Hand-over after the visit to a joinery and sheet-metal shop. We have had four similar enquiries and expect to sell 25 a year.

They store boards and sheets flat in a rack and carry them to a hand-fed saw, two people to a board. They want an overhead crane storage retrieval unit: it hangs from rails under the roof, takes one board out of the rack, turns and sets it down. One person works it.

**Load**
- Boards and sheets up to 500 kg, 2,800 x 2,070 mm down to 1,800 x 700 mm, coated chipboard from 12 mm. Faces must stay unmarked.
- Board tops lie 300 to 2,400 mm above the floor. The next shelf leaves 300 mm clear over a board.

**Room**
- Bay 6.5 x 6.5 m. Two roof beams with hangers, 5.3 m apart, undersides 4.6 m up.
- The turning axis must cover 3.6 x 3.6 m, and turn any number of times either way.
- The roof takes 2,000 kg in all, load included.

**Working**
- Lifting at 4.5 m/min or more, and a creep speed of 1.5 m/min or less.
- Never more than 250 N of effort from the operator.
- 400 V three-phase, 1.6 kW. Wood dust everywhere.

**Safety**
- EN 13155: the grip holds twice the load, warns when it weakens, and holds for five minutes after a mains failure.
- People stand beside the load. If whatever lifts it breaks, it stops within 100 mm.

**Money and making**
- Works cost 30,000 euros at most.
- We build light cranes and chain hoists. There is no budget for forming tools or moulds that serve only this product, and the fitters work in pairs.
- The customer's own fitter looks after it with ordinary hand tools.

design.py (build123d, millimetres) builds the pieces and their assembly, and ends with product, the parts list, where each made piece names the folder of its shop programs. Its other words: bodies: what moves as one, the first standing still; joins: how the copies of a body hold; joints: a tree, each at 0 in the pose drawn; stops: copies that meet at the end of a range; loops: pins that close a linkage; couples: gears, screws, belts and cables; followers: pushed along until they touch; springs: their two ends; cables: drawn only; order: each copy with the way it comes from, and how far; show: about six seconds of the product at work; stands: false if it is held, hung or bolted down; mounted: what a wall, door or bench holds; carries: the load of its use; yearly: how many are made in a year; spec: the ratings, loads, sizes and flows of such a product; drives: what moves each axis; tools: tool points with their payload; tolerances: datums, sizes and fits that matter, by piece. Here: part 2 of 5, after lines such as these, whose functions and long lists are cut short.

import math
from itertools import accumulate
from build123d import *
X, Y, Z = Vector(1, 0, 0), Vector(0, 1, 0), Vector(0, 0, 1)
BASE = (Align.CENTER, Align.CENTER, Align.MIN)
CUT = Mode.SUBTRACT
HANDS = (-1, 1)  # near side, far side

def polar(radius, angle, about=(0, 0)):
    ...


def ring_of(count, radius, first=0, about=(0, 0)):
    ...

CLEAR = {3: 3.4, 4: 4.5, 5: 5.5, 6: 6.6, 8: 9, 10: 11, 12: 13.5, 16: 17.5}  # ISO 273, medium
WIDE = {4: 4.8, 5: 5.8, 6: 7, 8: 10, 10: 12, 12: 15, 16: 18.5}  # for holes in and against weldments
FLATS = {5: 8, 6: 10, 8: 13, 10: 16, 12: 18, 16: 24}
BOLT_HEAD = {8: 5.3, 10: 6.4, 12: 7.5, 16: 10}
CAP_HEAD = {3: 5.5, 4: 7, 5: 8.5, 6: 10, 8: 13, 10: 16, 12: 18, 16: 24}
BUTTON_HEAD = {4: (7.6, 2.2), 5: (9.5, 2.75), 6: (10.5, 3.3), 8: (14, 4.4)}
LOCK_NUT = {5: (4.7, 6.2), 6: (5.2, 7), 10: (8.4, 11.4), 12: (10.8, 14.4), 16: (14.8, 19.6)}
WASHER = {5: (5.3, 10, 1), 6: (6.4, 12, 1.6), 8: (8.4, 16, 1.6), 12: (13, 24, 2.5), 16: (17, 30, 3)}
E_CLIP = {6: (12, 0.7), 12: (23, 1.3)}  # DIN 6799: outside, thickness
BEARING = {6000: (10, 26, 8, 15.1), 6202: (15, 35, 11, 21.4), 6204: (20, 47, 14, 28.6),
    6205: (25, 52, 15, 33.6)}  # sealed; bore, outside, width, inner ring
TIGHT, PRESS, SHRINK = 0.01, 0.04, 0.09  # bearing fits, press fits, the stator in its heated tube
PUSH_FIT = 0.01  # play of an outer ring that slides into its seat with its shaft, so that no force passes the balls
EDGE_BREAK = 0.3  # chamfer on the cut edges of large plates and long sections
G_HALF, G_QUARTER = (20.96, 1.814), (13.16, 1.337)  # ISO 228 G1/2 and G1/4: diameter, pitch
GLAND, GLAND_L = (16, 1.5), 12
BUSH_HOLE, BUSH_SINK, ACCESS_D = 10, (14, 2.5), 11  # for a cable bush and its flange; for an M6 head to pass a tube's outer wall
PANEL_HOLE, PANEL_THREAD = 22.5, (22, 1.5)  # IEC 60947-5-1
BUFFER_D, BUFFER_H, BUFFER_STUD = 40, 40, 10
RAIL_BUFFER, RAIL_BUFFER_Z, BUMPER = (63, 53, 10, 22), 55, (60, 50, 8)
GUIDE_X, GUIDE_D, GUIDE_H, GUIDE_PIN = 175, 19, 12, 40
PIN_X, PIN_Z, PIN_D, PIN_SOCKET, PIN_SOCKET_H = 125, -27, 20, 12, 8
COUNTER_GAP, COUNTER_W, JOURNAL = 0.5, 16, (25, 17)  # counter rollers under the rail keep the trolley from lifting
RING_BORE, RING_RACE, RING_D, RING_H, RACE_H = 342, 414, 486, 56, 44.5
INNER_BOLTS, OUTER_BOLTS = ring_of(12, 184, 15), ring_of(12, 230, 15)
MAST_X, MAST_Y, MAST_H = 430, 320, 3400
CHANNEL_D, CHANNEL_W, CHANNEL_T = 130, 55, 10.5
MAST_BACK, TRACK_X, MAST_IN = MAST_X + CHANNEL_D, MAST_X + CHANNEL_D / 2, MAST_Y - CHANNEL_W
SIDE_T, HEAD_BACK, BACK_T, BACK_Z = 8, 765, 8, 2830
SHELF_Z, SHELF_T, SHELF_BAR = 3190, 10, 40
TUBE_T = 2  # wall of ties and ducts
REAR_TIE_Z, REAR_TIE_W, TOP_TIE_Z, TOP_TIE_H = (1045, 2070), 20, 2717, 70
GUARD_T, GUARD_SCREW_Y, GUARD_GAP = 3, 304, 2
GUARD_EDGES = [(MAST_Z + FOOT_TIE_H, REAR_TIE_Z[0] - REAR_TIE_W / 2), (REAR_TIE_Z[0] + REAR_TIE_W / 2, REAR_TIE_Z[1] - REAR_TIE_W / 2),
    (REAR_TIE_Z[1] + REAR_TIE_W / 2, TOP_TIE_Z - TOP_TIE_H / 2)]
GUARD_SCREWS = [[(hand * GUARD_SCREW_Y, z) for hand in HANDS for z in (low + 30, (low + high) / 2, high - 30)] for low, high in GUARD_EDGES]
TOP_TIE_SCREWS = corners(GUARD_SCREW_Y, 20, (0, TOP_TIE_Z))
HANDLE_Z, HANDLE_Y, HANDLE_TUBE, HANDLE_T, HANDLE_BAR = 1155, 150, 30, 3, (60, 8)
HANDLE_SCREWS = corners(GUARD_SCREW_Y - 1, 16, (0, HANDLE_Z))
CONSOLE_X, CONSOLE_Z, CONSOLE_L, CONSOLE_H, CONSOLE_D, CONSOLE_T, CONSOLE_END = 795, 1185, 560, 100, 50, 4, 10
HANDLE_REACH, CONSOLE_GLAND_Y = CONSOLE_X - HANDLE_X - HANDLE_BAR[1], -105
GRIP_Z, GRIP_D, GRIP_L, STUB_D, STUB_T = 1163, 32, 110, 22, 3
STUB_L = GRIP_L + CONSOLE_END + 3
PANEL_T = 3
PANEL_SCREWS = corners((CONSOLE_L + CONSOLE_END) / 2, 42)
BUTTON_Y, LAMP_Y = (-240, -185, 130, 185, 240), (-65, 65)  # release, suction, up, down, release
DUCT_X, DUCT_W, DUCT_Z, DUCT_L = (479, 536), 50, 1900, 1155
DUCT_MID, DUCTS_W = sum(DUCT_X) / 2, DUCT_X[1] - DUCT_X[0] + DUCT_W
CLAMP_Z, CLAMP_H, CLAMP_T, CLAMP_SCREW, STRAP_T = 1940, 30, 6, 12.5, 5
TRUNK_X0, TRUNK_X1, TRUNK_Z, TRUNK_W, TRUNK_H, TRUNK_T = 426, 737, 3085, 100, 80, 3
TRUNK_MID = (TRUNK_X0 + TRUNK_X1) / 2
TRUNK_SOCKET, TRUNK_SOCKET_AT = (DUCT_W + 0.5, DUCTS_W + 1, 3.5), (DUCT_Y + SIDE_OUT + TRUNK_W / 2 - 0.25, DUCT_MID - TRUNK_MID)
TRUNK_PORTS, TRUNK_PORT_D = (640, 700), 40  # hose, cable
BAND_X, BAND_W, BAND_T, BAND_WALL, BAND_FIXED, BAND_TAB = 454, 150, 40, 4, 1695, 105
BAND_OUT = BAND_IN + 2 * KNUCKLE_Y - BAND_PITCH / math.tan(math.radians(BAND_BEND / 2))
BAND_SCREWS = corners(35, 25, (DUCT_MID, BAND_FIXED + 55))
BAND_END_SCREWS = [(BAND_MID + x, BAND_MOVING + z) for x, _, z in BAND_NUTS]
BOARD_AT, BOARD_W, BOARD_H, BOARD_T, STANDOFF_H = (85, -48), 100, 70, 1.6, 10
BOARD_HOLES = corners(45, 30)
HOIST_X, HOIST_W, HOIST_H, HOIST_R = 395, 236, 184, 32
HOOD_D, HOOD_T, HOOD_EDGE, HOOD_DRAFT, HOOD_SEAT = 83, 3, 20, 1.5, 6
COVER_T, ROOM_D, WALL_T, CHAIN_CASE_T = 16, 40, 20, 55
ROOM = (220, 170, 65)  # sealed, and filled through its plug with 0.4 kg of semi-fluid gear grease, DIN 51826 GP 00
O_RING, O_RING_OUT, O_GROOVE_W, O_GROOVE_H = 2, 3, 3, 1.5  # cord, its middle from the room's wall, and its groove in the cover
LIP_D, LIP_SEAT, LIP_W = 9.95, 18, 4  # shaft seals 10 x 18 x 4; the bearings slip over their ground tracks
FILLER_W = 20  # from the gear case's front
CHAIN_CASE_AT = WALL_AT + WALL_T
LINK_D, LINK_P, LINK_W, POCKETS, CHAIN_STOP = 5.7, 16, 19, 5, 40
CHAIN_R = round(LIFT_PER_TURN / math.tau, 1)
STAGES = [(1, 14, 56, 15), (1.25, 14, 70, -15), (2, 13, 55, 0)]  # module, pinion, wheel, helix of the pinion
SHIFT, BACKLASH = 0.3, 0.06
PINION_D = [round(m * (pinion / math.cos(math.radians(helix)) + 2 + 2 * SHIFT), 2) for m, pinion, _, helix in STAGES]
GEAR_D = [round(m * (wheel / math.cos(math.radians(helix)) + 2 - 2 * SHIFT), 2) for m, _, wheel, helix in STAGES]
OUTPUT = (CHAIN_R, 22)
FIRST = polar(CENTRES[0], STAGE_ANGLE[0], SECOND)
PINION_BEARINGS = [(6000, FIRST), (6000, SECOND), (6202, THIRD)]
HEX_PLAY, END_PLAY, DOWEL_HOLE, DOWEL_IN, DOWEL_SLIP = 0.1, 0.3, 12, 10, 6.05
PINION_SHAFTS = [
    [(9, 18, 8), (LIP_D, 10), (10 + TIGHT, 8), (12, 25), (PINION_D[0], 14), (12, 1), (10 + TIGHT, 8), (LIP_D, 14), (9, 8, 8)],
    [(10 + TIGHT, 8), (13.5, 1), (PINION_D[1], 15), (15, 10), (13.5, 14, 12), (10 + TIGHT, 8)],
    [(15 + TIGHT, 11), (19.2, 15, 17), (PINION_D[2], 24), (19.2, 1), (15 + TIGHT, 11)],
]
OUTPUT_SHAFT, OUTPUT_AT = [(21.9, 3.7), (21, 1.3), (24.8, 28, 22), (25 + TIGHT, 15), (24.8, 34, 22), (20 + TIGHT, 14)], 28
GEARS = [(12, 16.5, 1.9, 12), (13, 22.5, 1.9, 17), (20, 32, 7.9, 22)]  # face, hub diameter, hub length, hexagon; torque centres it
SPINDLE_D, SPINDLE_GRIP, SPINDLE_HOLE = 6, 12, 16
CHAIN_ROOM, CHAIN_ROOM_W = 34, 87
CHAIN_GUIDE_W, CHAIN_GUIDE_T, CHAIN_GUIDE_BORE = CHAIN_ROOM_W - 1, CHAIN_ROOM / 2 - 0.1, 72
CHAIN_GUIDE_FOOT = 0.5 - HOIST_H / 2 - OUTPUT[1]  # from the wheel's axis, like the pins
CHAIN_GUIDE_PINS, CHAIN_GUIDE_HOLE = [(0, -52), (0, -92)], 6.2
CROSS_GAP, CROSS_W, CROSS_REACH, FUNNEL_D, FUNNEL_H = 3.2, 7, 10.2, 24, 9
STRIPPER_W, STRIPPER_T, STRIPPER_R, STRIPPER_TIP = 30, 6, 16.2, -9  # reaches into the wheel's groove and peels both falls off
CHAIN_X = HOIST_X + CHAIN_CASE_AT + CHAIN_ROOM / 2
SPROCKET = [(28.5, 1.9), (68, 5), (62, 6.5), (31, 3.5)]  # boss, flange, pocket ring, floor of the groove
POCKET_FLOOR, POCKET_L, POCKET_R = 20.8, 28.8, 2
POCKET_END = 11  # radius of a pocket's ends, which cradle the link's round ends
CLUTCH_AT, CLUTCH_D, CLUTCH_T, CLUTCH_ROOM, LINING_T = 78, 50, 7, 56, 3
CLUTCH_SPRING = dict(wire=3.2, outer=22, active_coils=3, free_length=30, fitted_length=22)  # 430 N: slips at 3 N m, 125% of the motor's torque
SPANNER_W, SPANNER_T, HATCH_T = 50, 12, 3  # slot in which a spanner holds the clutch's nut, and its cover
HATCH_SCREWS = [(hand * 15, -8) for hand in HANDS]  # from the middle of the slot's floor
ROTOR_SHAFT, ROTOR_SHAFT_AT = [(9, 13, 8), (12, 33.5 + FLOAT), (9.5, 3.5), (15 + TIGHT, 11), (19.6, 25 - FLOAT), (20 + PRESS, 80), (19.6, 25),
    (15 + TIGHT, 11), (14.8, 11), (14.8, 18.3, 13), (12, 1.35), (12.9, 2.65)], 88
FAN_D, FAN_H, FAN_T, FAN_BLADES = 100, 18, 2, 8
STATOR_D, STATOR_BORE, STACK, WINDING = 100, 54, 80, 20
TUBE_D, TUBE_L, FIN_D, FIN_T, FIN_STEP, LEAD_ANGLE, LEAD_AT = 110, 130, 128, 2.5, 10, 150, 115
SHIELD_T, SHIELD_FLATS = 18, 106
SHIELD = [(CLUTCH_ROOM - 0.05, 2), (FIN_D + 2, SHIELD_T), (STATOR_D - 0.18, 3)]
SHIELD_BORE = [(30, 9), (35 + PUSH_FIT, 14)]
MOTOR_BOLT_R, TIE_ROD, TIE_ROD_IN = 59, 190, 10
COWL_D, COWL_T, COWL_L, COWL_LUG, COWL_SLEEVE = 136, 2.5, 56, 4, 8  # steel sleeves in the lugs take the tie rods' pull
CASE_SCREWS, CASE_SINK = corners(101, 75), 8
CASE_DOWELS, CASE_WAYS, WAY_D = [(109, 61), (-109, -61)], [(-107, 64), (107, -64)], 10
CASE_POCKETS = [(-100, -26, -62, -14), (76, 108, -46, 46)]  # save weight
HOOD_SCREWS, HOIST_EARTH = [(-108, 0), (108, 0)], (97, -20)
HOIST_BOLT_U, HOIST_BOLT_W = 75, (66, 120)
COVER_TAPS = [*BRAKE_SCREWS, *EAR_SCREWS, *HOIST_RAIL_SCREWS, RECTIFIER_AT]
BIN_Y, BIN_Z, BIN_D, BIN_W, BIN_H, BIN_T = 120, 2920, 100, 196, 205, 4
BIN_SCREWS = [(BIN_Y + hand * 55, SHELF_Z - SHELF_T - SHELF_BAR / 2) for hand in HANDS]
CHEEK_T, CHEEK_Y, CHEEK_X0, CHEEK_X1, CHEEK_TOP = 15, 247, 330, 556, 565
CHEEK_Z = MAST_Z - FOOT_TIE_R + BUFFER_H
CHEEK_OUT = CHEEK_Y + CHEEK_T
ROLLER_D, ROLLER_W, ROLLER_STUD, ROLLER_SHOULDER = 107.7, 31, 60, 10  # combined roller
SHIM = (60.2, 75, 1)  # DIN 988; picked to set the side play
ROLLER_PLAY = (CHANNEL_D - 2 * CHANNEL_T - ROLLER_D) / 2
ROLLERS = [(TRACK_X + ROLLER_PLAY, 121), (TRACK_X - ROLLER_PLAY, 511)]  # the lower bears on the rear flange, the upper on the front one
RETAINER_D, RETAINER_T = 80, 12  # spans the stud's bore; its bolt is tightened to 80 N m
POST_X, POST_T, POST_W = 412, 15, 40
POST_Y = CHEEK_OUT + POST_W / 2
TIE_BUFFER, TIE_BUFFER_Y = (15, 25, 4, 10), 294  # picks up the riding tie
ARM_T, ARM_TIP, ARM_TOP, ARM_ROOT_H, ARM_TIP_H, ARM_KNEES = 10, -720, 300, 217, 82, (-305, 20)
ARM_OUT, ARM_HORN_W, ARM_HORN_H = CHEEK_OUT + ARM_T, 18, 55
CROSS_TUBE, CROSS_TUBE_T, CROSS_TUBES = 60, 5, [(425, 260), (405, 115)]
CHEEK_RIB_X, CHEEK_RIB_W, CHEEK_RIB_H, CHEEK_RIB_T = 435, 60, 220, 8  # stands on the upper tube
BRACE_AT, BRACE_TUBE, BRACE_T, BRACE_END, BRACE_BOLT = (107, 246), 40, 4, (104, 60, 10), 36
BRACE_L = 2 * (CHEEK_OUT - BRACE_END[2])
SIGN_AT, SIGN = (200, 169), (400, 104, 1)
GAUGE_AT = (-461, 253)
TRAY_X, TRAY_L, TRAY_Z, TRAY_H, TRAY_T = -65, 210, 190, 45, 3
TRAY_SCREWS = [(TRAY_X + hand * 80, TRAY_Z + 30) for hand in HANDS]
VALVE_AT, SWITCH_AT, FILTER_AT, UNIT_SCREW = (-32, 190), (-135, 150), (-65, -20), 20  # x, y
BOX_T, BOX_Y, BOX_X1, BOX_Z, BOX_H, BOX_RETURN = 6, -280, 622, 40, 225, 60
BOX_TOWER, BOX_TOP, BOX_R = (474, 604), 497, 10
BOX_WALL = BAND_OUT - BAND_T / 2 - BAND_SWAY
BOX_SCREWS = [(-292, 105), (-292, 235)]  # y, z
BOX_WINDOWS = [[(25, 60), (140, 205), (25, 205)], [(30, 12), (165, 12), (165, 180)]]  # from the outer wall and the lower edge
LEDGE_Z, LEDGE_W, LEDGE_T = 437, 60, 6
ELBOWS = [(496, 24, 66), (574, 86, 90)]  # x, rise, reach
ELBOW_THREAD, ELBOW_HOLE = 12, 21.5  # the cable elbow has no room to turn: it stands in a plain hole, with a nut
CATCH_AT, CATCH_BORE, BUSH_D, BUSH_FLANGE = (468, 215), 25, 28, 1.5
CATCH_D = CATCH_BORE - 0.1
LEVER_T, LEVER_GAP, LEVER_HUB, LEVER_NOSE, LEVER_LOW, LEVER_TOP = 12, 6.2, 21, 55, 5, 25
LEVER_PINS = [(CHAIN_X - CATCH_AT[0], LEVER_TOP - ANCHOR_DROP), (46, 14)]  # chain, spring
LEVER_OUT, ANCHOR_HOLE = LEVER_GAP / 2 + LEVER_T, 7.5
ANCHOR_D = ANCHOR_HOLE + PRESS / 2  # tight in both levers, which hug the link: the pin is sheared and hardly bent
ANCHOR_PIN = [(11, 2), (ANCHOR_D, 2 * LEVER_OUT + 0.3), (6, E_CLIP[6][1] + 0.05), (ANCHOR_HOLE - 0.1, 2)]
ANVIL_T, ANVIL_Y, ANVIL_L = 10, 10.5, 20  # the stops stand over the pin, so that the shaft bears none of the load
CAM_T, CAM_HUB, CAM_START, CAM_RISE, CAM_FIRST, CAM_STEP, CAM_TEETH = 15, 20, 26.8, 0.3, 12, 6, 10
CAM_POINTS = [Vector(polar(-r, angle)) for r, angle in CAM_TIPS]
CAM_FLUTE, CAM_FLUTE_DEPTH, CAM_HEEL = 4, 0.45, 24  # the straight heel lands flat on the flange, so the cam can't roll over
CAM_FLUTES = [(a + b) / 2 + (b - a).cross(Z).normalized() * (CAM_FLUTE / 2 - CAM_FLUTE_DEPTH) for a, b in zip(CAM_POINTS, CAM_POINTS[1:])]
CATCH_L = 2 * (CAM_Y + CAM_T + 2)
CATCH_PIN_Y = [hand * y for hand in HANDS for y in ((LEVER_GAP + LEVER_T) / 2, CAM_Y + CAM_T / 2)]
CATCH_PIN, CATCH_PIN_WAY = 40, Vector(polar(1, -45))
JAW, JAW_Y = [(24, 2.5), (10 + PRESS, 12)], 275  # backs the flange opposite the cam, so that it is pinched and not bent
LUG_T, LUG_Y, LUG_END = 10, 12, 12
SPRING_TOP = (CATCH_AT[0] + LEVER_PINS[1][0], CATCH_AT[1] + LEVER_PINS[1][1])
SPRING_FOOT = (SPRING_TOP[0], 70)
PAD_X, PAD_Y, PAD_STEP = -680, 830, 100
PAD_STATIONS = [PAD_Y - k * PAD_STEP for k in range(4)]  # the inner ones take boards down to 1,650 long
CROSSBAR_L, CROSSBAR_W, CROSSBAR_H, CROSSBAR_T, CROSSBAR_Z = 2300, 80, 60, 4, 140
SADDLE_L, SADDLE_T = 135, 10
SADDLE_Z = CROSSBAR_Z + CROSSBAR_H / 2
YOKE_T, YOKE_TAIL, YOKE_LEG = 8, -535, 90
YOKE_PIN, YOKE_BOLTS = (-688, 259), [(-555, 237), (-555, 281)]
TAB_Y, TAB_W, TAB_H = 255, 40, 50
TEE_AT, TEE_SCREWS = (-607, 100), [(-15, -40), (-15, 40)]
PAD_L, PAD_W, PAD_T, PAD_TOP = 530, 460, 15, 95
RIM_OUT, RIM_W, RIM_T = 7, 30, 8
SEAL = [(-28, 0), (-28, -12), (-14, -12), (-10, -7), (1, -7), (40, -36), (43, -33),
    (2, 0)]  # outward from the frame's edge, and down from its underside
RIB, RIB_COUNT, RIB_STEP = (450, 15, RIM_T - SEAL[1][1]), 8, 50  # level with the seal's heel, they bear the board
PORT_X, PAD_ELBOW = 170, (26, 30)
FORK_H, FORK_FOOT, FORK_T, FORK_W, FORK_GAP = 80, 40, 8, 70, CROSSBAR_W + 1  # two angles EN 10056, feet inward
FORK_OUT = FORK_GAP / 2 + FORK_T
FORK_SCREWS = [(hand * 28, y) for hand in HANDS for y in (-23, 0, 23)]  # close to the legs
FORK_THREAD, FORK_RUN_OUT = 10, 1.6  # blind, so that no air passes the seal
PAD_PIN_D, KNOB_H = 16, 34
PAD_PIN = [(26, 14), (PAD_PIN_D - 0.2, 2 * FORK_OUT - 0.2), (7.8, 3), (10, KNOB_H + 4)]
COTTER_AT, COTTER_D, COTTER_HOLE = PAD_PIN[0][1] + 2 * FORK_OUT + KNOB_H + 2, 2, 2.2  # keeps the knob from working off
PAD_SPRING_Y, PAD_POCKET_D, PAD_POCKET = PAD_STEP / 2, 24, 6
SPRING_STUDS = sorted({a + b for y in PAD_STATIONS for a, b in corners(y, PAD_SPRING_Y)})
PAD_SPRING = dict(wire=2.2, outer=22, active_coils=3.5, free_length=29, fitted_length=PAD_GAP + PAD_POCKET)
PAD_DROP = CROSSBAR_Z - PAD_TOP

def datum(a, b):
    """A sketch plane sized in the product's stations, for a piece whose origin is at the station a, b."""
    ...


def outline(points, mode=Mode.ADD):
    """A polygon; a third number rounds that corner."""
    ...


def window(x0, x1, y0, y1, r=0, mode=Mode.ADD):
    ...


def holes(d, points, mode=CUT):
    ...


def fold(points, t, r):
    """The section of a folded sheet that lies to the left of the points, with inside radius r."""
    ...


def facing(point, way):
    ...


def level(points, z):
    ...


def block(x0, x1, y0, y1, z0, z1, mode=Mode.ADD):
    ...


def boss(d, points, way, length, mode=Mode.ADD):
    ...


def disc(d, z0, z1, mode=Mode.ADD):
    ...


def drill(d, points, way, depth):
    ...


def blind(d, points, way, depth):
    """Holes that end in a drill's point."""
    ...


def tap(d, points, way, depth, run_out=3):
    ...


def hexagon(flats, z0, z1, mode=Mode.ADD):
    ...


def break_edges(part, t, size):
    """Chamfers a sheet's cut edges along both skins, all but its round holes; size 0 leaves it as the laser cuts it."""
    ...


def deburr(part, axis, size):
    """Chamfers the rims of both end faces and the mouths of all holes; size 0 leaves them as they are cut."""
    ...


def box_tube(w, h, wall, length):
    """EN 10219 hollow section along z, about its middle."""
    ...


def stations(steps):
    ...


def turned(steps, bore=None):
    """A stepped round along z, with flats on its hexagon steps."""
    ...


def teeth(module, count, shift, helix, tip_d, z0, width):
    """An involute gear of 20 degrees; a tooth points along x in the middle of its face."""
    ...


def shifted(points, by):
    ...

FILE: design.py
def make_top_tie():
    with BuildPart() as p:
        box_tube(REAR_TIE_W, TOP_TIE_H, TUBE_T, 2 * MAST_Y)
        drill(WIDE[6], [(-REAR_TIE_W / 2, z - TOP_TIE_Z, y) for y, z in TOP_TIE_SCREWS], X, REAR_TIE_W)
        drill(ACCESS_D, [(REAR_TIE_W / 2, z - TOP_TIE_Z, y) for y, z in TOP_TIE_SCREWS], -X, TUBE_T)
        drill(BUSH_HOLE, [(0, -TOP_TIE_H / 2, HANDLE_Y)], Y, TOP_TIE_H)
    return p.part


def guard(k, edge):
    low, high = GUARD_EDGES[k]
    with BuildPart() as p:
        with BuildSketch(datum(0, low)):
            window(-MAST_Y, MAST_Y, low + GUARD_GAP, high - GUARD_GAP, 4)
            holes(WIDE[6], GUARD_SCREWS[k])
            if low < HANDLE_Z < high:
                holes(WIDE[8], HANDLE_SCREWS)
        extrude(amount=GUARD_T)
        break_edges(p.part, GUARD_T, edge)
    return p.part


def make_lower_guard(edge=EDGE_BREAK):
    return guard(0, edge)


def make_middle_guard(edge=EDGE_BREAK):
    return guard(1, edge)


def make_upper_guard(edge=EDGE_BREAK):
    return guard(2, edge)


def make_duct(edge=EDGE_BREAK):
    with BuildPart() as p:
        box_tube(DUCT_W, DUCT_W, TUBE_T, DUCT_L)
        drill(WIDE[6], [(DUCT_MID - CLAMP_SCREW - DUCT_X[0], -DUCT_W / 2, CLAMP_Z - DUCT_Z - DUCT_L / 2)], Y, DUCT_W)
        deburr(p.part, Axis.Z, edge)
    return p.part


def make_duct_clamp():
    with BuildPart() as p:
        with BuildSketch():
            RectangleRounded(DUCTS_W + 6, CLAMP_H, 3)
            holes(WIDE[6], [(hand * CLAMP_SCREW, 0) for hand in HANDS])
        extrude(amount=CLAMP_T)
    return p.part


def make_duct_strap():
    half = DUCTS_W / 2 + STRAP_T + 1.5
    with BuildPart() as p:
        with BuildSketch(Plane.XZ):
            fold([(-half, DUCT_W), (-half, 0), (half, 0), (half, DUCT_W)], STRAP_T, STRAP_T)
        extrude(amount=CLAMP_H / 2, both=True)
        drill(WIDE[6], [(hand * CLAMP_SCREW, 0, 0) for hand in HANDS], Z, STRAP_T)
    return p.part


def make_duct_bracket():
    shoulder = BAND_FIXED + BAND_TAB
    with BuildPart() as p:
        with BuildSketch(datum(DUCT_MID, DUCT_Z)):
            outline([(BAND_X, BAND_FIXED - 20, 3), (BAND_X + BAND_W, BAND_FIXED - 20, 3), (BAND_X + BAND_W, BAND_FIXED),
                (DUCT_MID + DUCTS_W / 2, shoulder), (DUCT_MID + DUCTS_W / 2, CLAMP_Z + CLAMP_H / 2, 3), (BAND_X, CLAMP_Z + CLAMP_H / 2, 3)])
            holes(WIDE[6], BAND_SCREWS)
            holes(6, [(DUCT_MID + hand * CLAMP_SCREW, CLAMP_Z) for hand in HANDS])
        extrude(amount=SIDE_T)
    return p.part


def make_head_trunk():
    """Runs along z here; its wall toward x lies on the head, and the ducts plug into its wall toward -y."""
    with BuildPart() as p:
        box_tube(TRUNK_W, TRUNK_H, TRUNK_T, TRUNK_X1 - TRUNK_X0)
        drill(TRUNK_PORT_D, [(TRUNK_W / 2, 0, x - TRUNK_MID) for x in TRUNK_PORTS], -X, TRUNK_T)
        with BuildSketch(Plane.XZ.offset(TRUNK_H / 2)):
            with Locations(TRUNK_SOCKET_AT):
                RectangleRounded(*TRUNK_SOCKET)
        extrude(amount=-TRUNK_T, mode=CUT)
    return p.part


def make_trunk_cap():
    with BuildPart() as p:
        with BuildSketch():
            RectangleRounded(TRUNK_W, TRUNK_H, 2 * TRUNK_T)
        extrude(amount=TRUNK_T)
    return p.part


# Handle, console and monitor board


def make_handle_bar(edge=EDGE_BREAK):
    with BuildPart() as p:
        with BuildSketch():
            Rectangle(2 * MAST_Y, HANDLE_BAR[0])
            holes(WIDE[8], shifted(HANDLE_SCREWS, (0, -HANDLE_Z)))
        extrude(amount=HANDLE_BAR[1])
        break_edges(p.part, HANDLE_BAR[1], edge)
    return p.part


def make_handle_arm():
    with BuildPart() as p:
        box_tube(HANDLE_TUBE, HANDLE_TUBE, HANDLE_T, HANDLE_REACH)
    return p.part


def make_console():
    with BuildPart() as p:
        with BuildSketch():
            window(-CONSOLE_H / 2, CONSOLE_H / 2, 0, CONSOLE_D)
            window(CONSOLE_T - CONSOLE_H / 2, CONSOLE_H / 2 - CONSOLE_T, CONSOLE_T, CONSOLE_D, mode=CUT)
        extrude(amount=CONSOLE_L / 2, both=True)
        drill(6, [(HANDLE_Z - CONSOLE_Z, 0, hand * HANDLE_Y) for hand in HANDS], Y, CONSOLE_T)  # vent the arms for welding
        drill(GLAND[0], [(HANDLE_Z - CONSOLE_Z, 0, CONSOLE_GLAND_Y)], Y, CONSOLE_T)
    return p.part


def make_console_end():
    with BuildPart() as p:
        with BuildSketch():
            Rectangle(CONSOLE_D, CONSOLE_H)
            holes(STUB_D + 0.3, [(0, GRIP_Z - CONSOLE_Z)])
        extrude(amount=CONSOLE_END)
        tap(5, [(CONSOLE_D / 2, v, CONSOLE_END / 2) for u, v in PANEL_SCREWS if u > 0], -X, 11)
    return p.part


def make_grip_stub():
    with BuildPart() as p:
        disc(STUB_D, 0, STUB_L)
        disc(STUB_D - 2 * STUB_T, 0, STUB_L, CUT)
    return p.part


def make_console_panel(edge=EDGE_BREAK):
    with BuildPart() as p:
        with BuildSketch():
            RectangleRounded(CONSOLE_L + 2 * CONSOLE_END + 4, CONSOLE_H, 3)
            holes(CLEAR[5], PANEL_SCREWS)
            holes(PANEL_HOLE, [(y, 0) for y in (0, *BUTTON_Y, *LAMP_Y)])
        extrude(amount=PANEL_T)
        break_edges(p.part, PANEL_T, edge)
    return p.part


def make_monitor_board():
    with BuildPart() as p:
        with BuildSketch():
            Rectangle(BOARD_W, BOARD_H)
            holes(3.2, BOARD_HOLES)
        extrude(amount=BOARD_T)
    return p.part


# Hoist


def case_blank(t):
    with BuildSketch() as section:
        RectangleRounded(HOIST_W, HOIST_H, HOIST_R)
        holes(WAY_D, CASE_WAYS)
    extrude(section.sketch, t)


def seat(size, place, z, way, play=0, fit=-TIGHT):
    """A bearing's seat, with a recess that frees its inner ring."""
    _, d, width, _ = BEARING[size]
    drill(d + fit, [(*place, z)], way, width + play)
    drill(d - 4, [(*place, z)], way, width + 1)


def round_room(out):
    return ROOM[0] + 2 * out, ROOM[1] + 2 * out, ROOM[2] + out


def make_gear_cover():
    with BuildPart() as p:
        case_blank(COVER_T)
        for size, place in PINION_BEARINGS:
            seat(size, place, COVER_T, -Z, END_PLAY, PUSH_FIT)
        drill(12, level([FIRST, OUTPUT], 0), Z, COVER_T)
        drill(LIP_SEAT, level([FIRST, OUTPUT], 0), Z, LIP_W + 0.5)
        with BuildSketch(Plane.XY.offset(COVER_T)):
            RectangleRounded(*round_room(O_RING_OUT + O_GROOVE_W / 2))
            RectangleRounded(*round_room(O_RING_OUT - O_GROOVE_W / 2), mode=CUT)
        extrude(amount=-O_GROOVE_H, mode=CUT)
        drill(CLEAR[6], level(CASE_SCREWS, 0), Z, COVER_T)
        drill(11, level(CASE_SCREWS, 0), Z, CASE_SINK)
        drill(DOWEL_SLIP, level(CASE_DOWELS, 0), Z, COVER_T)
        tap(5, level([*HOOD_SCREWS, HOIST_EARTH], 0), Z, 11.5)
        tap(4, level(COVER_TAPS, 0), Z, 9)
    return p.part


def make_gear_case():
    t = ROOM_D + WALL_T
    with BuildPart() as p:
        case_blank(t)
        with BuildSketch():
            RectangleRounded(*ROOM)
        extrude(amount=ROOM_D, mode=CUT)
        for size, place in PINION_BEARINGS:
            seat(size, place, ROOM_D, Z, fit=PUSH_FIT)
        seat(6205, OUTPUT, t, -Z)
        drill(BEARING[6205][1] - 4, [(*OUTPUT, 0)], Z, t)
        drill(LIP_SEAT, [(*FIRST, t)], -Z, LIP_W + 0.5)
        drill(12, [(*FIRST, 0)], Z, t)
        drill(G_QUARTER[0], [(0, HOIST_H / 2, FILLER_W)], -Y, (HOIST_H - ROOM[1]) / 2)
        drill(CLEAR[6], level(CASE_SCREWS, 0), Z, t)
        blind(6, level(CASE_DOWELS, 0), Z, DOWEL_HOLE)
        blind(6, level(CASE_DOWELS + shifted(CHAIN_GUIDE_PINS, OUTPUT), t), -Z, DOWEL_HOLE)
        tap(8, [(hand * HOIST_BOLT_U, -HOIST_H / 2, HOIST_BOLT_W[0] - COVER_T) for hand in HANDS], Y, 18)
    return p.part


def make_chain_case():
    with BuildPart() as p:
        case_blank(CHAIN_CASE_T)
        with BuildSketch():
            holes(CHAIN_ROOM_W, [OUTPUT], Mode.ADD)
            window(CHAIN_R - CHAIN_ROOM_W / 2, CHAIN_R + CHAIN_ROOM_W / 2, -HOIST_H / 2, OUTPUT[1])
            for pocket in CASE_POCKETS:
                window(*pocket, 10)
        extrude(amount=CHAIN_ROOM, mode=CUT)
        seat(6204, OUTPUT, CHAIN_ROOM, Z, END_PLAY)
        drill(CLUTCH_ROOM, [(*FIRST, 0)], Z, CHAIN_CASE_T)
        block(-HOIST_W / 2, FIRST[0], FIRST[1] - SPANNER_W / 2, FIRST[1] + SPANNER_W / 2, CHAIN_CASE_T - SPANNER_T, CHAIN_CASE_T, CUT)
        tap(4, [(-HOIST_W / 2, FIRST[1] + v, CHAIN_CASE_T - SPANNER_T + w) for v, w in HATCH_SCREWS], X, 9)
        tap(6, level(CASE_SCREWS, 0), Z, 15)
        drill(BUSH_SINK[0], level(CASE_WAYS[:1], CHAIN_CASE_T), -Z, BUSH_SINK[1])
        drill(GLAND[0], level(CASE_WAYS[1:], CHAIN_CASE_T), -Z, GLAND_L + 3)
        blind(GLAND[0] - GLAND[1], level(CASE_WAYS[1:], CHAIN_CASE_T), -Z, GLAND_L + 3 + 3 * GLAND[1])
        blind(DOWEL_SLIP, level(CASE_DOWELS, 0), Z, DOWEL_HOLE)
        tap(5, level(ring_of(4, MOTOR_BOLT_R, 45, FIRST), CHAIN_CASE_T), -Z, 12)
        tap(8, [(hand * HOIST_BOLT_U, -HOIST_H / 2, HOIST_BOLT_W[1] - CHAIN_CASE_AT) for hand in HANDS], Y, 18)
    return p.part


def make_clutch_cover():
    half = SPANNER_W / 2 - 0.5
    with BuildPart() as p:
        block(-HATCH_T, 0, -half, half, -16, SPANNER_T - 0.5)
        block(0, 16, -half, half, SPANNER_T - 0.5 - HATCH_T, SPANNER_T - 0.5)
        drill(WIDE[4], [(0, *point) for point in HATCH_SCREWS], -X, HATCH_T)
    return p.part


def pinion_span(stage):
    """Where a pinion's teeth start on its shaft, and their face width."""
    steps = PINION_SHAFTS[stage]
    k = [step[0] for step in steps].index(PINION_D[stage])
    return stations(steps)[k], steps[k][1]


def pinion_shaft(stage):
    module, count, _, helix = STAGES[stage]
    core = PINION_D[stage] - 7 * module
    with BuildPart() as p:
        turned([(core, step[1]) if step[0] == PINION_D[stage] else step for step in PINION_SHAFTS[stage]])
        teeth(module, count, SHIFT, helix, PINION_D[stage], *pinion_span(stage))
    return p.part


def make_first_pinion():
    return pinion_shaft(0)


def make_second_pinion():
    return pinion_shaft(1)


def make_third_pinion():
    return pinion_shaft(2)


def gear(stage):
    module, _, count, helix = STAGES[stage]
    face, hub_d, hub, flats = GEARS[stage]
    with BuildPart() as p:
        teeth(module, count, -SHIFT, -helix, GEAR_D[stage], 0, face)
        disc(hub_d, face, face + hub)
        hexagon(flats + HEX_PLAY, 0, face + hub, CUT)
    return p.part


def make_first_gear():
    return gear(0)


def make_second_gear():
    return gear(1)


def make_output_gear():
    return gear(2)


def make_output_shaft():
    with BuildPart() as p:
        turned(OUTPUT_SHAFT)
        blind(SPINDLE_D, [(0, 0, 0)], Z, SPINDLE_HOLE)
        hexagon(SPINDLE_D + HEX_PLAY, 0, SPINDLE_GRIP + 1, CUT)  # drives the limit switch
    return p.part


def make_chain_wheel_half():
    """Two halves face each other: flat links lie in the pockets, upright links in the groove between them."""
    z = stations(SPROCKET)
    with BuildPart() as pocket:
        with BuildSketch(Plane.YZ.offset(POCKET_FLOOR)):
            window(-POCKET_L / 2, POCKET_L / 2, z[2], z[2] + POCKET_L, POCKET_END)
        extrude(amount=LINK_W)
        fillet(pocket.edges().group_by(Axis.X)[0], POCKET_R)
    with BuildPart() as p:
        turned(SPROCKET)
        with PolarLocations(0, POCKETS):
            add(pocket.part, mode=CUT)
        hexagon(GEARS[2][3] + HEX_PLAY, 0, z[-1], CUT)
    return p.part


def chain_guide_blank():
    with BuildSketch() as blank:
        Circle(CHAIN_GUIDE_W / 2)
        window(-CHAIN_GUIDE_W / 2, CHAIN_GUIDE_W / 2, CHAIN_GUIDE_FOOT, 0)
    return blank.sketch


def make_chain_guide_half():
    """Upright links run in the wide channel and flat links in the grooves; the funnels turn them square."""
    blank, t, foot = chain_guide_blank(), CHAIN_GUIDE_T, CHAIN_GUIDE_FOOT
    with BuildPart() as p:
        extrude(blank, t)
        disc(CHAIN_GUIDE_BORE, 0, t, CUT)
        block(-CHAIN_GUIDE_BORE / 2, CHAIN_GUIDE_BORE / 2, foot, 0, t - CROSS_GAP, t, CUT)
        for u in (-CHAIN_R, CHAIN_R):
            block(u - CROSS_W / 2, u + CROSS_W / 2, foot, 0, t - CROSS_REACH, t, CUT)
            with Locations(facing((u, foot, t), Y)):
                Cone(FUNNEL_D / 2, FUNNEL_D / 2 - FUNNEL_H, FUNNEL_H, align=BASE, mode=CUT)
        drill(CHAIN_GUIDE_HOLE, level(CHAIN_GUIDE_PINS, 0), Z, t)
    return p.part


def make_chain_stripper():
    half, foot, lead = STRIPPER_W / 2, CHAIN_GUIDE_FOOT, 3
    with BuildPart() as p:
        with BuildSketch():
            outline([(lead - half, foot), (half - lead, foot), (half, foot + 2 * lead), (half, STRIPPER_TIP), (-half, STRIPPER_TIP),
                (-half, foot + 2 * lead)])
            Circle(STRIPPER_R, mode=CUT)
            holes(CHAIN_GUIDE_HOLE, CHAIN_GUIDE_PINS)
        extrude(amount=STRIPPER_T)
    return p.part


def make_clutch_disc():
    with BuildPart() as p:
        turned([(CLUTCH_D, CLUTCH_T)])
        hexagon(ROTOR_SHAFT[0][2] + HEX_PLAY, 0, CLUTCH_T, CUT)
    return p.part


def coil(wire, outer, fitted_length, **_):
    with BuildPart() as p:
        disc(outer, 0, fitted_length)
        disc(outer - 2 * wire, 0, fitted_length, CUT)
    return p.part


def make_clutch_spring():
    return coil(**CLUTCH_SPRING)


def make_rotor_shaft():
    with BuildPart() as p:
        turned(ROTOR_SHAFT)
    return p.part


def make_motor_tube():
    with BuildPart() as p:
        with BuildSketch():
            Circle(TUBE_D / 2)
            with Locations(*[Location(polar(TUBE_D / 2, angle), angle) for angle in range(0, 360, FIN_STEP) if angle != LEAD_ANGLE]):
                Rectangle(FIN_D - TUBE_D, FIN_T)
            Circle((STATOR_D - SHRINK) / 2, mode=CUT)
        extrude(amount=TUBE_L)
        for d, z in ((BUSH_HOLE, LEAD_AT), (5, TUBE_L / 2)):
            drill(d, [(0, 0, z)], Vector(polar(1, LEAD_ANGLE)), FIN_D / 2)
    return p.part


def make_motor_shield():
    z = stations(SHIELD)
    with BuildPart() as p:
        turned(SHIELD, SHIELD_BORE)
        with BuildSketch(Plane.XY.offset(z[1])):  # four flats let the cooling air reach the fins
            Rectangle(2 * TUBE_D, 2 * TUBE_D)
            Rectangle(SHIELD_FLATS, SHIELD_FLATS, mode=CUT)
        extrude(amount=SHIELD_T, mode=CUT)
        drill(CLEAR[5], level(ring_of(4, MOTOR_BOLT_R, 45), z[1]), Z, SHIELD_T)
    return p.part


def make_motor_fan():
    with BuildPart() as p:
        disc(24, 0, FAN_H)
        disc(FAN_D, 0, FAN_T)
        with PolarLocations(0.3 * FAN_D, FAN_BLADES):
            Box(0.38 * FAN_D, FAN_T, FAN_H, align=BASE)
        hexagon(ROTOR_SHAFT[-3][2] + 3 * HEX_PLAY, 0, FAN_H, CUT)
    return p.part


def make_fan_cowl():
    bolts = ring_of(4, MOTOR_BOLT_R, 45)
    with BuildPart() as p:
        disc(COWL_D, 0, COWL_L)
        fillet(p.edges().sort_by(Axis.Z)[-1], COWL_T)
        disc(COWL_D - 2 * COWL_T, 0, COWL_L - COWL_T, CUT)
        with BuildSketch(Plane.XY.offset(SHIELD_T)):
            with PolarLocations(MOTOR_BOLT_R, 4, 45):
                Rectangle(14, 16)
            holes(COWL_SLEEVE + 0.2, bolts)
        extrude(amount=COWL_LUG)
        with BuildSketch(Plane.XY.offset(COWL_L)):
            for y in range(-40, 41, 10):
                with Locations((0, y)):
                    SlotOverall(2 * round(math.sqrt(48**2 - y**2)), 6)
            holes(12.5, bolts, Mode.ADD)
        extrude(amount=-COWL_T, mode=CUT)
    return p.part


def hood_body(inset):
    with BuildPart() as p:
        with BuildSketch():
            RectangleRounded(HOIST_W - 2 * inset, HOIST_H - 2 * inset, HOIST_R - inset)
        extrude(amount=HOOD_D - inset, taper=HOOD_DRAFT)
        fillet(p.edges().group_by(Axis.Z)[-1], HOOD_EDGE - inset)
    return p.part


def make_hoist_hood():
    outside, inside = hood_body(0), hood_body(HOOD_T)
    with BuildPart() as room:
        add(inside)
        drill(15, level(HOOD_SCREWS, 0), Z, HOOD_D)
    with BuildPart() as p:
        add(outside)
        add(room.part, mode=CUT)
        drill(WIDE[5], level(HOOD_SCREWS, 0), Z, HOOD_D)
        drill(10, level(HOOD_SCREWS, HOOD_SEAT), Z, HOOD_D)
    return p.part


def box_body(inset):
    with BuildPart() as p:
        with BuildSketch(Plane.XY.offset(inset)):
            RectangleRounded(BIN_D - 2 * inset, BIN_W - 2 * inset, 25 - inset)
        extrude(amount=BIN_H - inset)
        fillet(p.edges().group_by(Axis.Z)[0], 18 - inset)
    return p.part


def make_chain_box():
    tab = SHELF_Z - SHELF_T - 8 - BIN_Z
    outside, inside = box_body(0), box_body(BIN_T)
    with BuildPart() as p:
        add(outside)
        add(inside, mode=CUT)
        block(BIN_D / 2 - BIN_T, BIN_D / 2, -70, 70, BIN_H, tab)
        for y in (-50, 0, 50):
            block(-BIN_D / 2 - BIN_T, -BIN_D / 2, y - BIN_T, y + BIN_T, 45, BIN_H)
        drill(WIDE[6], [(BIN_D / 2, y - BIN_Y, z - BIN_Z) for y, z in BIN_SCREWS], -X, BIN_T)
    return p.part


# Carriage and arm


def make_carriage_cheek(edge=EDGE_BREAK):
    with BuildPart() as p:
        with BuildSketch(datum(TRACK_X, CHEEK_Z)):
            outline([(CHEEK_X0, ARM_TOP - ARM_ROOT_H + 10, 8), (POST_X, CHEEK_Z), (CHEEK_X1, CHEEK_Z, 15), (CHEEK_X1, CHEEK_TOP, 40),
                (POST_X, CHEEK_TOP), (POST_X, ARM_TOP, 8), (CHEEK_X0, ARM_TOP, 8)])
            holes(ROLLER_STUD, ROLLERS)
            holes(BUSH_D, [CATCH_AT])
            holes(11, CROSS_TUBES)  # vent the tubes for welding
        extrude(amount=CHEEK_T)
        break_edges(p.part, CHEEK_T, edge)
    return p.part


def make_carriage_post():
    with BuildPart() as p:
        Box(POST_T, POST_W, CHEEK_TOP - CHEEK_Z, align=BASE)
        drill(6, [(-POST_T / 2, POST_Y + y, z - CHEEK_Z) for y, z in BOX_SCREWS], X, POST_T)
        drill(JAW[1][0] - PRESS, [(-POST_T / 2, POST_Y - JAW_Y, CATCH_AT[1] - CHEEK_Z)], X, POST_T)
        tap(TIE_BUFFER[2], [(0, POST_Y - TIE_BUFFER_Y, CHEEK_TOP - CHEEK_Z)], -Z, TIE_BUFFER[3] + 2)
    return p.part


def arm_plate(gauges, edge):
    tip, root, horn = ARM_TOP - ARM_TIP_H, ARM_TOP - ARM_ROOT_H, ARM_TOP + ARM_HORN_H
    with BuildPart() as p:
        with BuildSketch(datum(POST_X, ARM_TOP)):
            outline([(ARM_TIP, tip, 6), (ARM_KNEES[0], tip, 200), (ARM_KNEES[1], root, 300), (POST_X, root), (POST_X, horn),
                (POST_X - ARM_HORN_W, horn, 8), (POST_X - ARM_HORN_W, ARM_TOP, 8), (ARM_TIP, ARM_TOP, 6)])
            holes(CLEAR[16], [YOKE_PIN])
            holes(CLEAR[10], YOKE_BOLTS + shifted([(-BRACE_BOLT, 0), (BRACE_BOLT, 0)], BRACE_AT))
            holes(6, TRAY_SCREWS)
            for place in gauges:
                holes(G_QUARTER[0], [place])
        extrude(amount=ARM_T)
        break_edges(p.part, ARM_T, edge)
    return p.part


def make_near_arm_plate(edge=EDGE_BREAK):
    return arm_plate([GAUGE_AT], edge)


def make_far_arm_plate(edge=EDGE_BREAK):
    return arm_plate([], edge)


def make_cross_tube():
    with BuildPart() as p:
        box_tube(CROSS_TUBE, CROSS_TUBE, CROSS_TUBE_T, 2 * CHEEK_Y)
    return p.part


def make_cheek_rib():
    with BuildPart() as p:
        with BuildSketch():
            outline([(0, 0), (CHEEK_RIB_W, 0), (CHEEK_RIB_W, CHEEK_RIB_T), (CHEEK_RIB_T, CHEEK_RIB_H), (0, CHEEK_RIB_H)])
        extrude(amount=CHEEK_RIB_T / 2, both=True)
    return p.part


def make_spring_lug():
    (x, z), wall, root = SPRING_FOOT, CROSS_TUBES[1][0] + CROSS_TUBE / 2, CROSS_TUBES[1][1]
    with BuildPart() as p:
        with BuildSketch(datum(*SPRING_FOOT)):
            outline([(wall, root + 15), (wall, root - 15), (x + LUG_END, z - 1.5 * LUG_END, 6), (x + LUG_END, z + LUG_END / 2, 6)])
            holes(6, [SPRING_FOOT])
        extrude(amount=LUG_T)
    return p.part

def make_roller_retainer():
    with BuildPart() as p:
        disc(RETAINER_D, 0, RETAINER_T)
        disc(CLEAR[16], 0, RETAINER_T, CUT)
    return p.part


def make_brace_tube():
    with BuildPart() as p:
        box_tube(BRACE_TUBE, BRACE_TUBE, BRACE_T, BRACE_L)
        drill(5, [(0, -BRACE_TUBE / 2, 0)], Y, BRACE_T)  # vent for welding
    return p.part


def make_brace_end():
    with BuildPart() as p:
        with BuildSketch():
            RectangleRounded(*BRACE_END[:2], 6)
            holes(10, [(-BRACE_BOLT, 0), (BRACE_BOLT, 0)])
        extrude(amount=BRACE_END[2])
    return p.part


def make_rating_plate(edge=EDGE_BREAK):
    with BuildPart() as p:
        with BuildSketch():
            RectangleRounded(*SIGN[:2], 4)
        extrude(amount=SIGN[2])
        break_edges(p.part, SIGN[2], edge)
    return p.part


def make_valve_tray(edge=EDGE_BREAK):
    with BuildPart() as p:
        with BuildSketch(Plane.YZ):
            fold([(-CHEEK_OUT, TRAY_H), (-CHEEK_OUT, 0), (CHEEK_OUT, 0), (CHEEK_OUT, TRAY_H)], TRAY_T, TRAY_T)
        extrude(amount=TRAY_L / 2, both=True)
        break_edges(p.part, TRAY_T, edge)
        drill(WIDE[6], [(x - TRAY_X, CHEEK_OUT, z - TRAY_Z) for x, z in TRAY_SCREWS], -Y, 2 * CHEEK_OUT)
        drill(WIDE[5], [(x - TRAY_X + hand * UNIT_SCREW, y, 0) for x, y in (VALVE_AT, SWITCH_AT, FILTER_AT) for hand in HANDS], Z, TRAY_T)
    return p.part


def make_foot_box(edge=EDGE_BREAK):
    """Carries the moving end of the energy chain; open toward the upright, whose ducts it passes."""
    out, back, inner = -BOX_T, BOX_X1 - POST_X, BOX_Y - BOX_WALL
    with BuildPart() as p:
        with BuildSketch():
            fold([(out, inner), (out, out), (back, out), (back, BOX_RETURN)], BOX_T, BOX_R)
        extrude(amount=BOX_H)
        block(BOX_TOWER[0] - POST_X, BOX_TOWER[1] - POST_X, out, 0, BOX_H, BOX_TOP - BOX_Z)
        with BuildSketch(Plane.YZ):
            for points in BOX_WINDOWS:
                outline([(*point, 6) for point in points])
            holes(WIDE[6], shifted(BOX_SCREWS, (-BOX_WALL, -BOX_Z)), Mode.ADD)
        extrude(amount=out, mode=CUT)
        drill(WIDE[6], [(x - POST_X, 0, z - BOX_Z) for x, z in BAND_END_SCREWS], -Y, BOX_T)
        break_edges(p.part, BOX_T, edge)
    return p.part


def make_elbow_ledge():
    with BuildPart() as p:
        with BuildSketch(datum(BOX_TOWER[0], BOX_WALL)):
            window(*BOX_TOWER, BOX_WALL, BOX_WALL + LEDGE_W)
            for d, (x, _, _) in zip((ELBOW_HOLE, G_HALF[0]), ELBOWS):
                holes(d, [(x, BAND_OUT)])
        extrude(amount=LEDGE_T)
    return p.part


def make_catch_shaft():
    with BuildPart() as p:
        Cylinder(CATCH_D / 2, CATCH_L)
        drill(6, [(0, CATCH_D / 2, y) for y in CATCH_PIN_Y], -Y, CATCH_D)
    return p.part


def make_catch_stop():
    (x, z), foot, rear = CROSS_TUBES[0], CATCH_AT[1] + LEVER_TOP, CHAIN_X + ANVIL_L / 2
    wall, flat = x + CROSS_TUBE / 2, CROSS_TUBE / 2 - 2 * CROSS_TUBE_T
    with BuildPart() as p:
        with BuildSketch(datum(*CATCH_AT)):
            outline([(wall, z + flat), (wall, foot), (rear, foot), (rear, z - flat / 4)])
        extrude(amount=ANVIL_T)
    return p.part


def make_catch_lever():
    shoulder = LEVER_PINS[0][0] - ANVIL_L / 2
    with BuildPart() as p:
        with BuildSketch():
            Circle(LEVER_HUB)
            outline([(0, LEVER_LOW), (LEVER_NOSE, LEVER_LOW, 6), (LEVER_NOSE, LEVER_TOP, 6), (shoulder, LEVER_TOP), (0, LEVER_HUB)])
            holes(CATCH_BORE, [(0, 0)])
            holes(ANCHOR_HOLE, LEVER_PINS[:1])
            holes(6, LEVER_PINS[1:])
        extrude(amount=LEVER_T)
        drill(6, [Z * LEVER_T / 2 - CATCH_PIN_WAY * LEVER_HUB], CATCH_PIN_WAY, 2 * LEVER_HUB)
    return p.part


def make_anchor_pin():
    with BuildPart() as p:
        turned(ANCHOR_PIN)
    return p.part


def cam_blank():
    """Hub, spiral and heel, before the flutes are cut."""
    heel = CAM_POINTS[-1] + Z.cross(CAM_POINTS[-1]).normalized() * CAM_HEEL
    front, rear = (point.normalized().rotate(Axis.Z, hand * math.degrees(math.acos(CAM_HUB / point.length))) * CAM_HUB
        for hand, point in zip(HANDS, (CAM_POINTS[0], heel)))
    with BuildSketch() as blank:
        with BuildLine():
            Polyline(front, *CAM_POINTS, heel, rear)
            ThreePointArc(rear, (0, CAM_HUB), front)
        make_face()
    return blank.sketch


def make_catch_cam():
    blank = cam_blank()
    with BuildPart() as p:
        extrude(blank, CAM_T, dir=Z)
        drill(CAM_FLUTE, CAM_FLUTES, Z, CAM_T)
        disc(CATCH_BORE, 0, CAM_T, CUT)
        drill(6, [Z * CAM_T / 2 - CATCH_PIN_WAY * CAM_HUB], CATCH_PIN_WAY, 3 * CAM_HUB)
    return p.part


def make_catch_jaw():
    with BuildPart() as p:
        turned(JAW)
    return p.part


# Yoke, crossbar and pads


def make_saddle(edge=EDGE_BREAK):
    with BuildPart() as p:
        with BuildSketch():
            RectangleRounded(SADDLE_L, 2 * (ARM_OUT + YOKE_T), 4)
            holes(5, shifted(TEE_SCREWS, (TEE_AT[0] - PAD_X, TEE_AT[1])))
        extrude(amount=SADDLE_T)
        break_edges(p.part, SADDLE_T, edge)
    return p.part


def make_yoke_cheek():
    front, rear, foot, under = PAD_X - YOKE_LEG / 2, PAD_X + YOKE_LEG / 2, SADDLE_Z + SADDLE_T, ARM_TOP - ARM_TIP_H
    with BuildPart() as p:
        with BuildSketch(datum(*YOKE_PIN)):
            outline([(front, foot), (rear, foot), (rear, under, 12), (YOKE_TAIL, under, 4), (YOKE_TAIL, ARM_TOP, 4), (front, ARM_TOP, 10)])
            holes(CLEAR[16], [YOKE_PIN])
            holes(WIDE[10], YOKE_BOLTS)
        extrude(amount=YOKE_T)
    return p.part


def make_yoke_tab():
    with BuildPart() as p:
        with BuildSketch():
            outline([(-TAB_W / 2, -TAB_H, 12), (TAB_W / 2, -TAB_H, 12), (TAB_W / 2, 0), (-TAB_W / 2, 0)])
            holes(CLEAR[12], [(0, -CROSSBAR_H / 2)])
        extrude(amount=YOKE_T)
    return p.part


def make_crossbar(edge=EDGE_BREAK):
    with BuildPart() as p:
        box_tube(CROSSBAR_W, CROSSBAR_H, CROSSBAR_T, CROSSBAR_L)
        drill(CLEAR[12], [(-CROSSBAR_W / 2, 0, hand * TAB_Y) for hand in HANDS], X, CROSSBAR_W)
        drill(PAD_PIN_D, [(-CROSSBAR_W / 2, 0, hand * y) for hand in HANDS for y in PAD_STATIONS], X, CROSSBAR_W)
        drill(8, [(0, -CROSSBAR_H / 2, y) for y in SPRING_STUDS], Y, CROSSBAR_T)
        deburr(p.part, Axis.Z, edge)
    return p.part


def make_pad_plate(edge=EDGE_BREAK):
    with BuildPart() as p:
        with BuildSketch():
            RectangleRounded(PAD_L, PAD_W, 8)
            holes(G_HALF[0], [(PORT_X, 0)])
        extrude(amount=PAD_T)
        break_edges(p.part, PAD_T, edge)
        tap(6, level(FORK_SCREWS, PAD_T), -Z, FORK_THREAD, FORK_RUN_OUT)
        drill(PAD_POCKET_D, [(0, hand * PAD_SPRING_Y, PAD_T) for hand in HANDS], -Z, PAD_POCKET)
    return p.part


def make_seal_frame(edge=EDGE_BREAK):
    with BuildPart() as p:
        with BuildSketch():
            RectangleRounded(PAD_L + 2 * RIM_OUT, PAD_W + 2 * RIM_OUT, 6)
            RectangleRounded(PAD_L + 2 * (RIM_OUT - RIM_W), PAD_W + 2 * (RIM_OUT - RIM_W), 6, mode=CUT)
        extrude(amount=RIM_T)
        break_edges(p.part, RIM_T, edge)
    return p.part


def seal_strip(side_length):
    """A length of lip profile along x, mitred at both ends."""
    half, reach = side_length / 2 + RIM_OUT, 50
    with BuildPart() as p:
        with BuildSketch(Plane.YZ):
            outline(SEAL)
        extrude(amount=half + reach, both=True)
        with BuildSketch():
            outline([(reach - half, -reach), (half - reach, -reach), (half + reach, reach), (-half - reach, reach)])
        extrude(amount=reach, both=True, mode=Mode.INTERSECT)
    return p.part


def make_long_suction_seal():
    return seal_strip(PAD_L)


def make_short_suction_seal():
    return seal_strip(PAD_W)


def make_pad_rib():
    with BuildPart() as p:
        Box(*RIB, align=BASE)
    return p.part


def make_pad_fork():
    """One leg; the rolled angle's root radius is left off"""
    with BuildPart() as p:
        with BuildSketch():
            window(0, FORK_FOOT, 0, FORK_H)
            window(FORK_T, FORK_FOOT, FORK_T, FORK_H, mode=CUT)
        extrude(amount=FORK_W / 2, both=True)
        drill(PAD_PIN_D, [(0, PAD_DROP, 0)], X, FORK_T)
        drill(CLEAR[6], [(FORK_OUT - x, 0, y) for x, y in FORK_SCREWS if x > 0], Y, FORK_T)
    return p.part


def make_pad_pin():
    with BuildPart() as p:
        turned(PAD_PIN)
        drill(COTTER_HOLE, [(0, PAD_PIN_D / 2, COTTER_AT)], -Y, PAD_PIN_D)
    return p.part


def make_pad_spring():
    return coil(**PAD_SPRING)


# Bought: fasteners and bearings


def make_bolt(d, length):
    with BuildPart() as p:
        disc(d, -length, 0)
        hexagon(FLATS[d], 0, BOLT_HEAD[d])
    return p.part


def make_cap_screw(d, length):
    with BuildPart() as p:
        disc(d, -length, 0)
        disc(CAP_HEAD[d], 0, d)
        hexagon(0.8 * d, d / 2, d, CUT)
    return p.part


def make_button_screw(d, length):
    head, height = BUTTON_HEAD[d]
    with BuildPart() as p:
        disc(d, -length, 0)
        Cone(head / 2, head / 4, height, align=BASE)
    return p.part


def make_lock_nut(d):
    with BuildPart() as p:
        hexagon(FLATS[d], 0, LOCK_NUT[d][0])
        disc(0.9 * FLATS[d], *LOCK_NUT[d])
        disc(d, 0, LOCK_NUT[d][1], CUT)
    return p.part


def make_nut(d):
    with BuildPart() as p:
        hexagon(FLATS[d], 0, LOCK_NUT[d][0])
        disc(d, 0, LOCK_NUT[d][0], CUT)
    return p.part


def make_set_screw(d, length):
    with BuildPart() as p:
        disc(d, -length, 0)
        hexagon(d / 2, -d / 2, 0, CUT)
    return p.part


def sleeve(bore, d, height):
    with BuildPart() as p:
        disc(d, 0, height)
        disc(bore, 0, height, CUT)
    return p.part


def make_washer(d):
    return sleeve(*WASHER[d])


def make_dowel(length):
    with BuildPart() as p:
        disc(6, 0, length)
    return p.part


def make_spring_pin():
    return sleeve(3.6, 6 + 2 * PRESS, CATCH_PIN)


def e_clip(groove):
    d, t = E_CLIP[groove]
    with BuildPart() as p:
        with BuildSketch():
            Circle(d / 2)
            Circle(groove / 2, mode=CUT)
            window(0, d, -0.425 * groove, 0.425 * groove, mode=CUT)
        extrude(amount=t)
    return p.part


def make_axle_clip():
    return e_clip(12)


def make_anchor_clip():
    return e_clip(6)


def make_circlip():
    with BuildPart() as p:
        with BuildSketch():
            Circle(13.5)
            Circle(10.5, mode=CUT)
            window(0, 14, -1, 1, mode=CUT)
        extrude(amount=1.2)
    return p.part


def make_standoff():
    return sleeve(3, 4.2, STANDOFF_H)


def make_eye_bolt():
    with BuildPart() as p:
        with Locations((0, 0, 24)):
            Torus(17.5, 5, rotation=(0, 90, 0))
        disc(25, 0, 8)
        disc(10, -17, 0)
    return p.part


def make_inner_ring(size):
    bore, _, width, shoulder = BEARING[size]
    return sleeve(bore, shoulder, width)


def make_outer_ring(size):
    _, d, width, shoulder = BEARING[size]
    with BuildPart() as p:
        disc(d, 0, width)
        disc(shoulder + 0.1, 0, width, CUT)
        disc(d - 5, 0, 0.3, CUT)
        disc(d - 5, width - 0.3, width, CUT)
    return p.part


def make_guide_roller():
    return sleeve(6.06, GUIDE_D, GUIDE_H)


def make_roller_sleeve():
    return sleeve(PIN_D, *JOURNAL)


def make_catch_bush():
    with BuildPart() as p:
        disc(BUSH_D + PRESS, -CHEEK_T, 0)
        disc(35, 0, BUSH_FLANGE)
        disc(CATCH_BORE, -CHEEK_T, BUSH_FLANGE, CUT)
    return p.part


def make_slewing_ring_inner():
    with BuildPart() as p:
        disc(RING_RACE - 2, 0, RACE_H)
        disc(RING_RACE + 14, RING_H / 2 - 7, RING_H / 2 + 7)  # the row of balls
        disc(RING_BORE, 0, RACE_H, CUT)
        drill(12, level(INNER_BOLTS, 0), Z, 25)
    return p.part


def make_slewing_ring_outer():
    with BuildPart() as p:
        disc(RING_D, RING_H - RACE_H, RING_H)
        disc(RING_RACE + 2, 0, RING_H, CUT)
        disc(RING_RACE + 14.2, RING_H / 2 - 7.05, RING_H / 2 + 7.05, CUT)
        drill(12, level(OUTER_BOLTS, RING_H), -Z, 25)
    return p.part


def make_roller_stud():
    """The fixed part of a combined roller; its side roller stands out toward the channel's web."""
    reach = MAST_Y - CHANNEL_T - CHEEK_OUT - SHIM[2] - ROLLER_PLAY
    with BuildPart() as p:
        disc(ROLLER_STUD - 0.04, 1 - CHEEK_T, 0)
        disc(78, 0, ROLLER_SHOULDER - 0.1)
        disc(71, 0, ROLLER_SHOULDER + ROLLER_W + 2)
        disc(78, ROLLER_SHOULDER + ROLLER_W + 0.1, ROLLER_SHOULDER + ROLLER_W + 2)
        boss(34, [(-10, 0, reach - 17)], X, 20)
        disc(16, 1 - CHEEK_T, 16, CUT)
    return p.part


def make_roller_ring():
    return sleeve(71.1, ROLLER_D, ROLLER_W)


def make_roller_shim():
    return sleeve(*SHIM)


def rubber_buffer(d, height, thread, length):
    with BuildPart() as p:
        disc(d, 0, height)
        fillet(p.edges().sort_by(Axis.Z)[-1], 3)
        disc(thread, -length, 0)
    return p.part


def make_lift_buffer():
    return rubber_buffer(BUFFER_D, BUFFER_H, 8, BUFFER_STUD)


def make_rail_buffer():
    return rubber_buffer(*RAIL_BUFFER)


def make_tie_buffer():
    return rubber_buffer(*TIE_BUFFER)


def make_catch_spring():
    """A tension spring with a loop at each end, from the middle of its lower pin up."""
    length, wire, loop, neck = SPRING_TOP[1] - SPRING_FOOT[1], 2.5, 9.75, 24
    eye = loop - wire / 2 - 3
    with BuildPart() as p:
        disc(2 * loop + wire, neck, length - neck)
        disc(2 * loop - wire, neck, length - neck, CUT)
        with Locations((0, 0, eye), (0, 0, length - eye)):
            Torus(loop, wire / 2, rotation=(90, 0, 0))
        boss(wire - 0.2, [(loop, 0, eye), (-loop, 0, length - neck - 2)], Z, neck + 2 - eye)
    return p.part


def make_chain_end_link():
    """The load chain's last link, from the middle of its pin up."""
    inside = LINK_W - 2 * LINK_D
    with BuildPart() as p:
        with BuildSketch(Plane.XZ):
            with Locations((0, (LINK_P - ANCHOR_D) / 2)):
                SlotOverall(LINK_P + 2 * LINK_D, LINK_W, rotation=90)
                SlotOverall(LINK_P, inside, rotation=90, mode=CUT)
        extrude(amount=LINK_D / 2, both=True)
        fillet(p.edges().group_by(Axis.Y)[0] + p.edges().group_by(Axis.Y)[-1], 2)
    return p.part


def make_chain_stop():
    """Clamped on the slack end, and too large to pass the shelf."""
    with BuildPart() as p:
        Box(CHAIN_STOP, CHAIN_STOP, CHAIN_STOP)
        fillet(p.edges().filter_by(Axis.Y), 6)
        drill(8, [(0, -CHAIN_STOP / 2, 0)], Y, CHAIN_STOP)
    return p.part


# Bought: hoist parts and electrics


def make_hoist_stator():
    with BuildPart() as p:
        Cylinder(STATOR_D / 2 - 4, STACK + 2 * WINDING)
        Cylinder(STATOR_BORE / 2 + 2, STACK + 2 * WINDING, mode=CUT)
        Cylinder(STATOR_D / 2, STACK)
        Cylinder(STATOR_BORE / 2, STACK, mode=CUT)
    return p.part


def make_hoist_rotor():
    with BuildPart() as p:
        Cylinder(STATOR_BORE / 2 - 0.3, STACK)
        Cylinder(STATOR_BORE / 2 - 2, STACK + 16)
        Cylinder(10, STACK + 16, mode=CUT)
    return p.part


def make_clutch_lining():
    return sleeve(30, CLUTCH_D - 1, LINING_T)


def make_shaft_seal():
    """Its lip points along z, toward the grease."""
    lip, rim = LIP_D / 2 - 0.1, LIP_SEAT / 2 + 0.1
    with BuildPart() as p:
        with BuildSketch(Plane.XZ):
            outline([(lip + 0.7, 0), (rim, 0), (rim, LIP_W), (rim - 1.2, LIP_W), (rim - 1.2, 1.2), (lip + 1.7, 1.2), (lip + 1.2, LIP_W - 0.4),
                (lip, LIP_W - 0.4), (lip, LIP_W - 1.4)])
        revolve(axis=Axis.Z)
    return p.part


def make_cover_o_ring():
    path = RectangleRounded(*round_room(O_RING_OUT)).wire()
    with BuildPart() as p:
        with BuildSketch(Plane(path @ 0, z_dir=path % 0)):
            Circle(O_RING / 2)
        sweep(path=path)
    return p.part


def make_filler_plug():
    with BuildPart() as p:
        disc(G_QUARTER[0], -8, 0)
        hexagon(17, 0, 7)
        disc(12, 7, 13)
        disc(3, -8, 10, CUT)
    return p.part
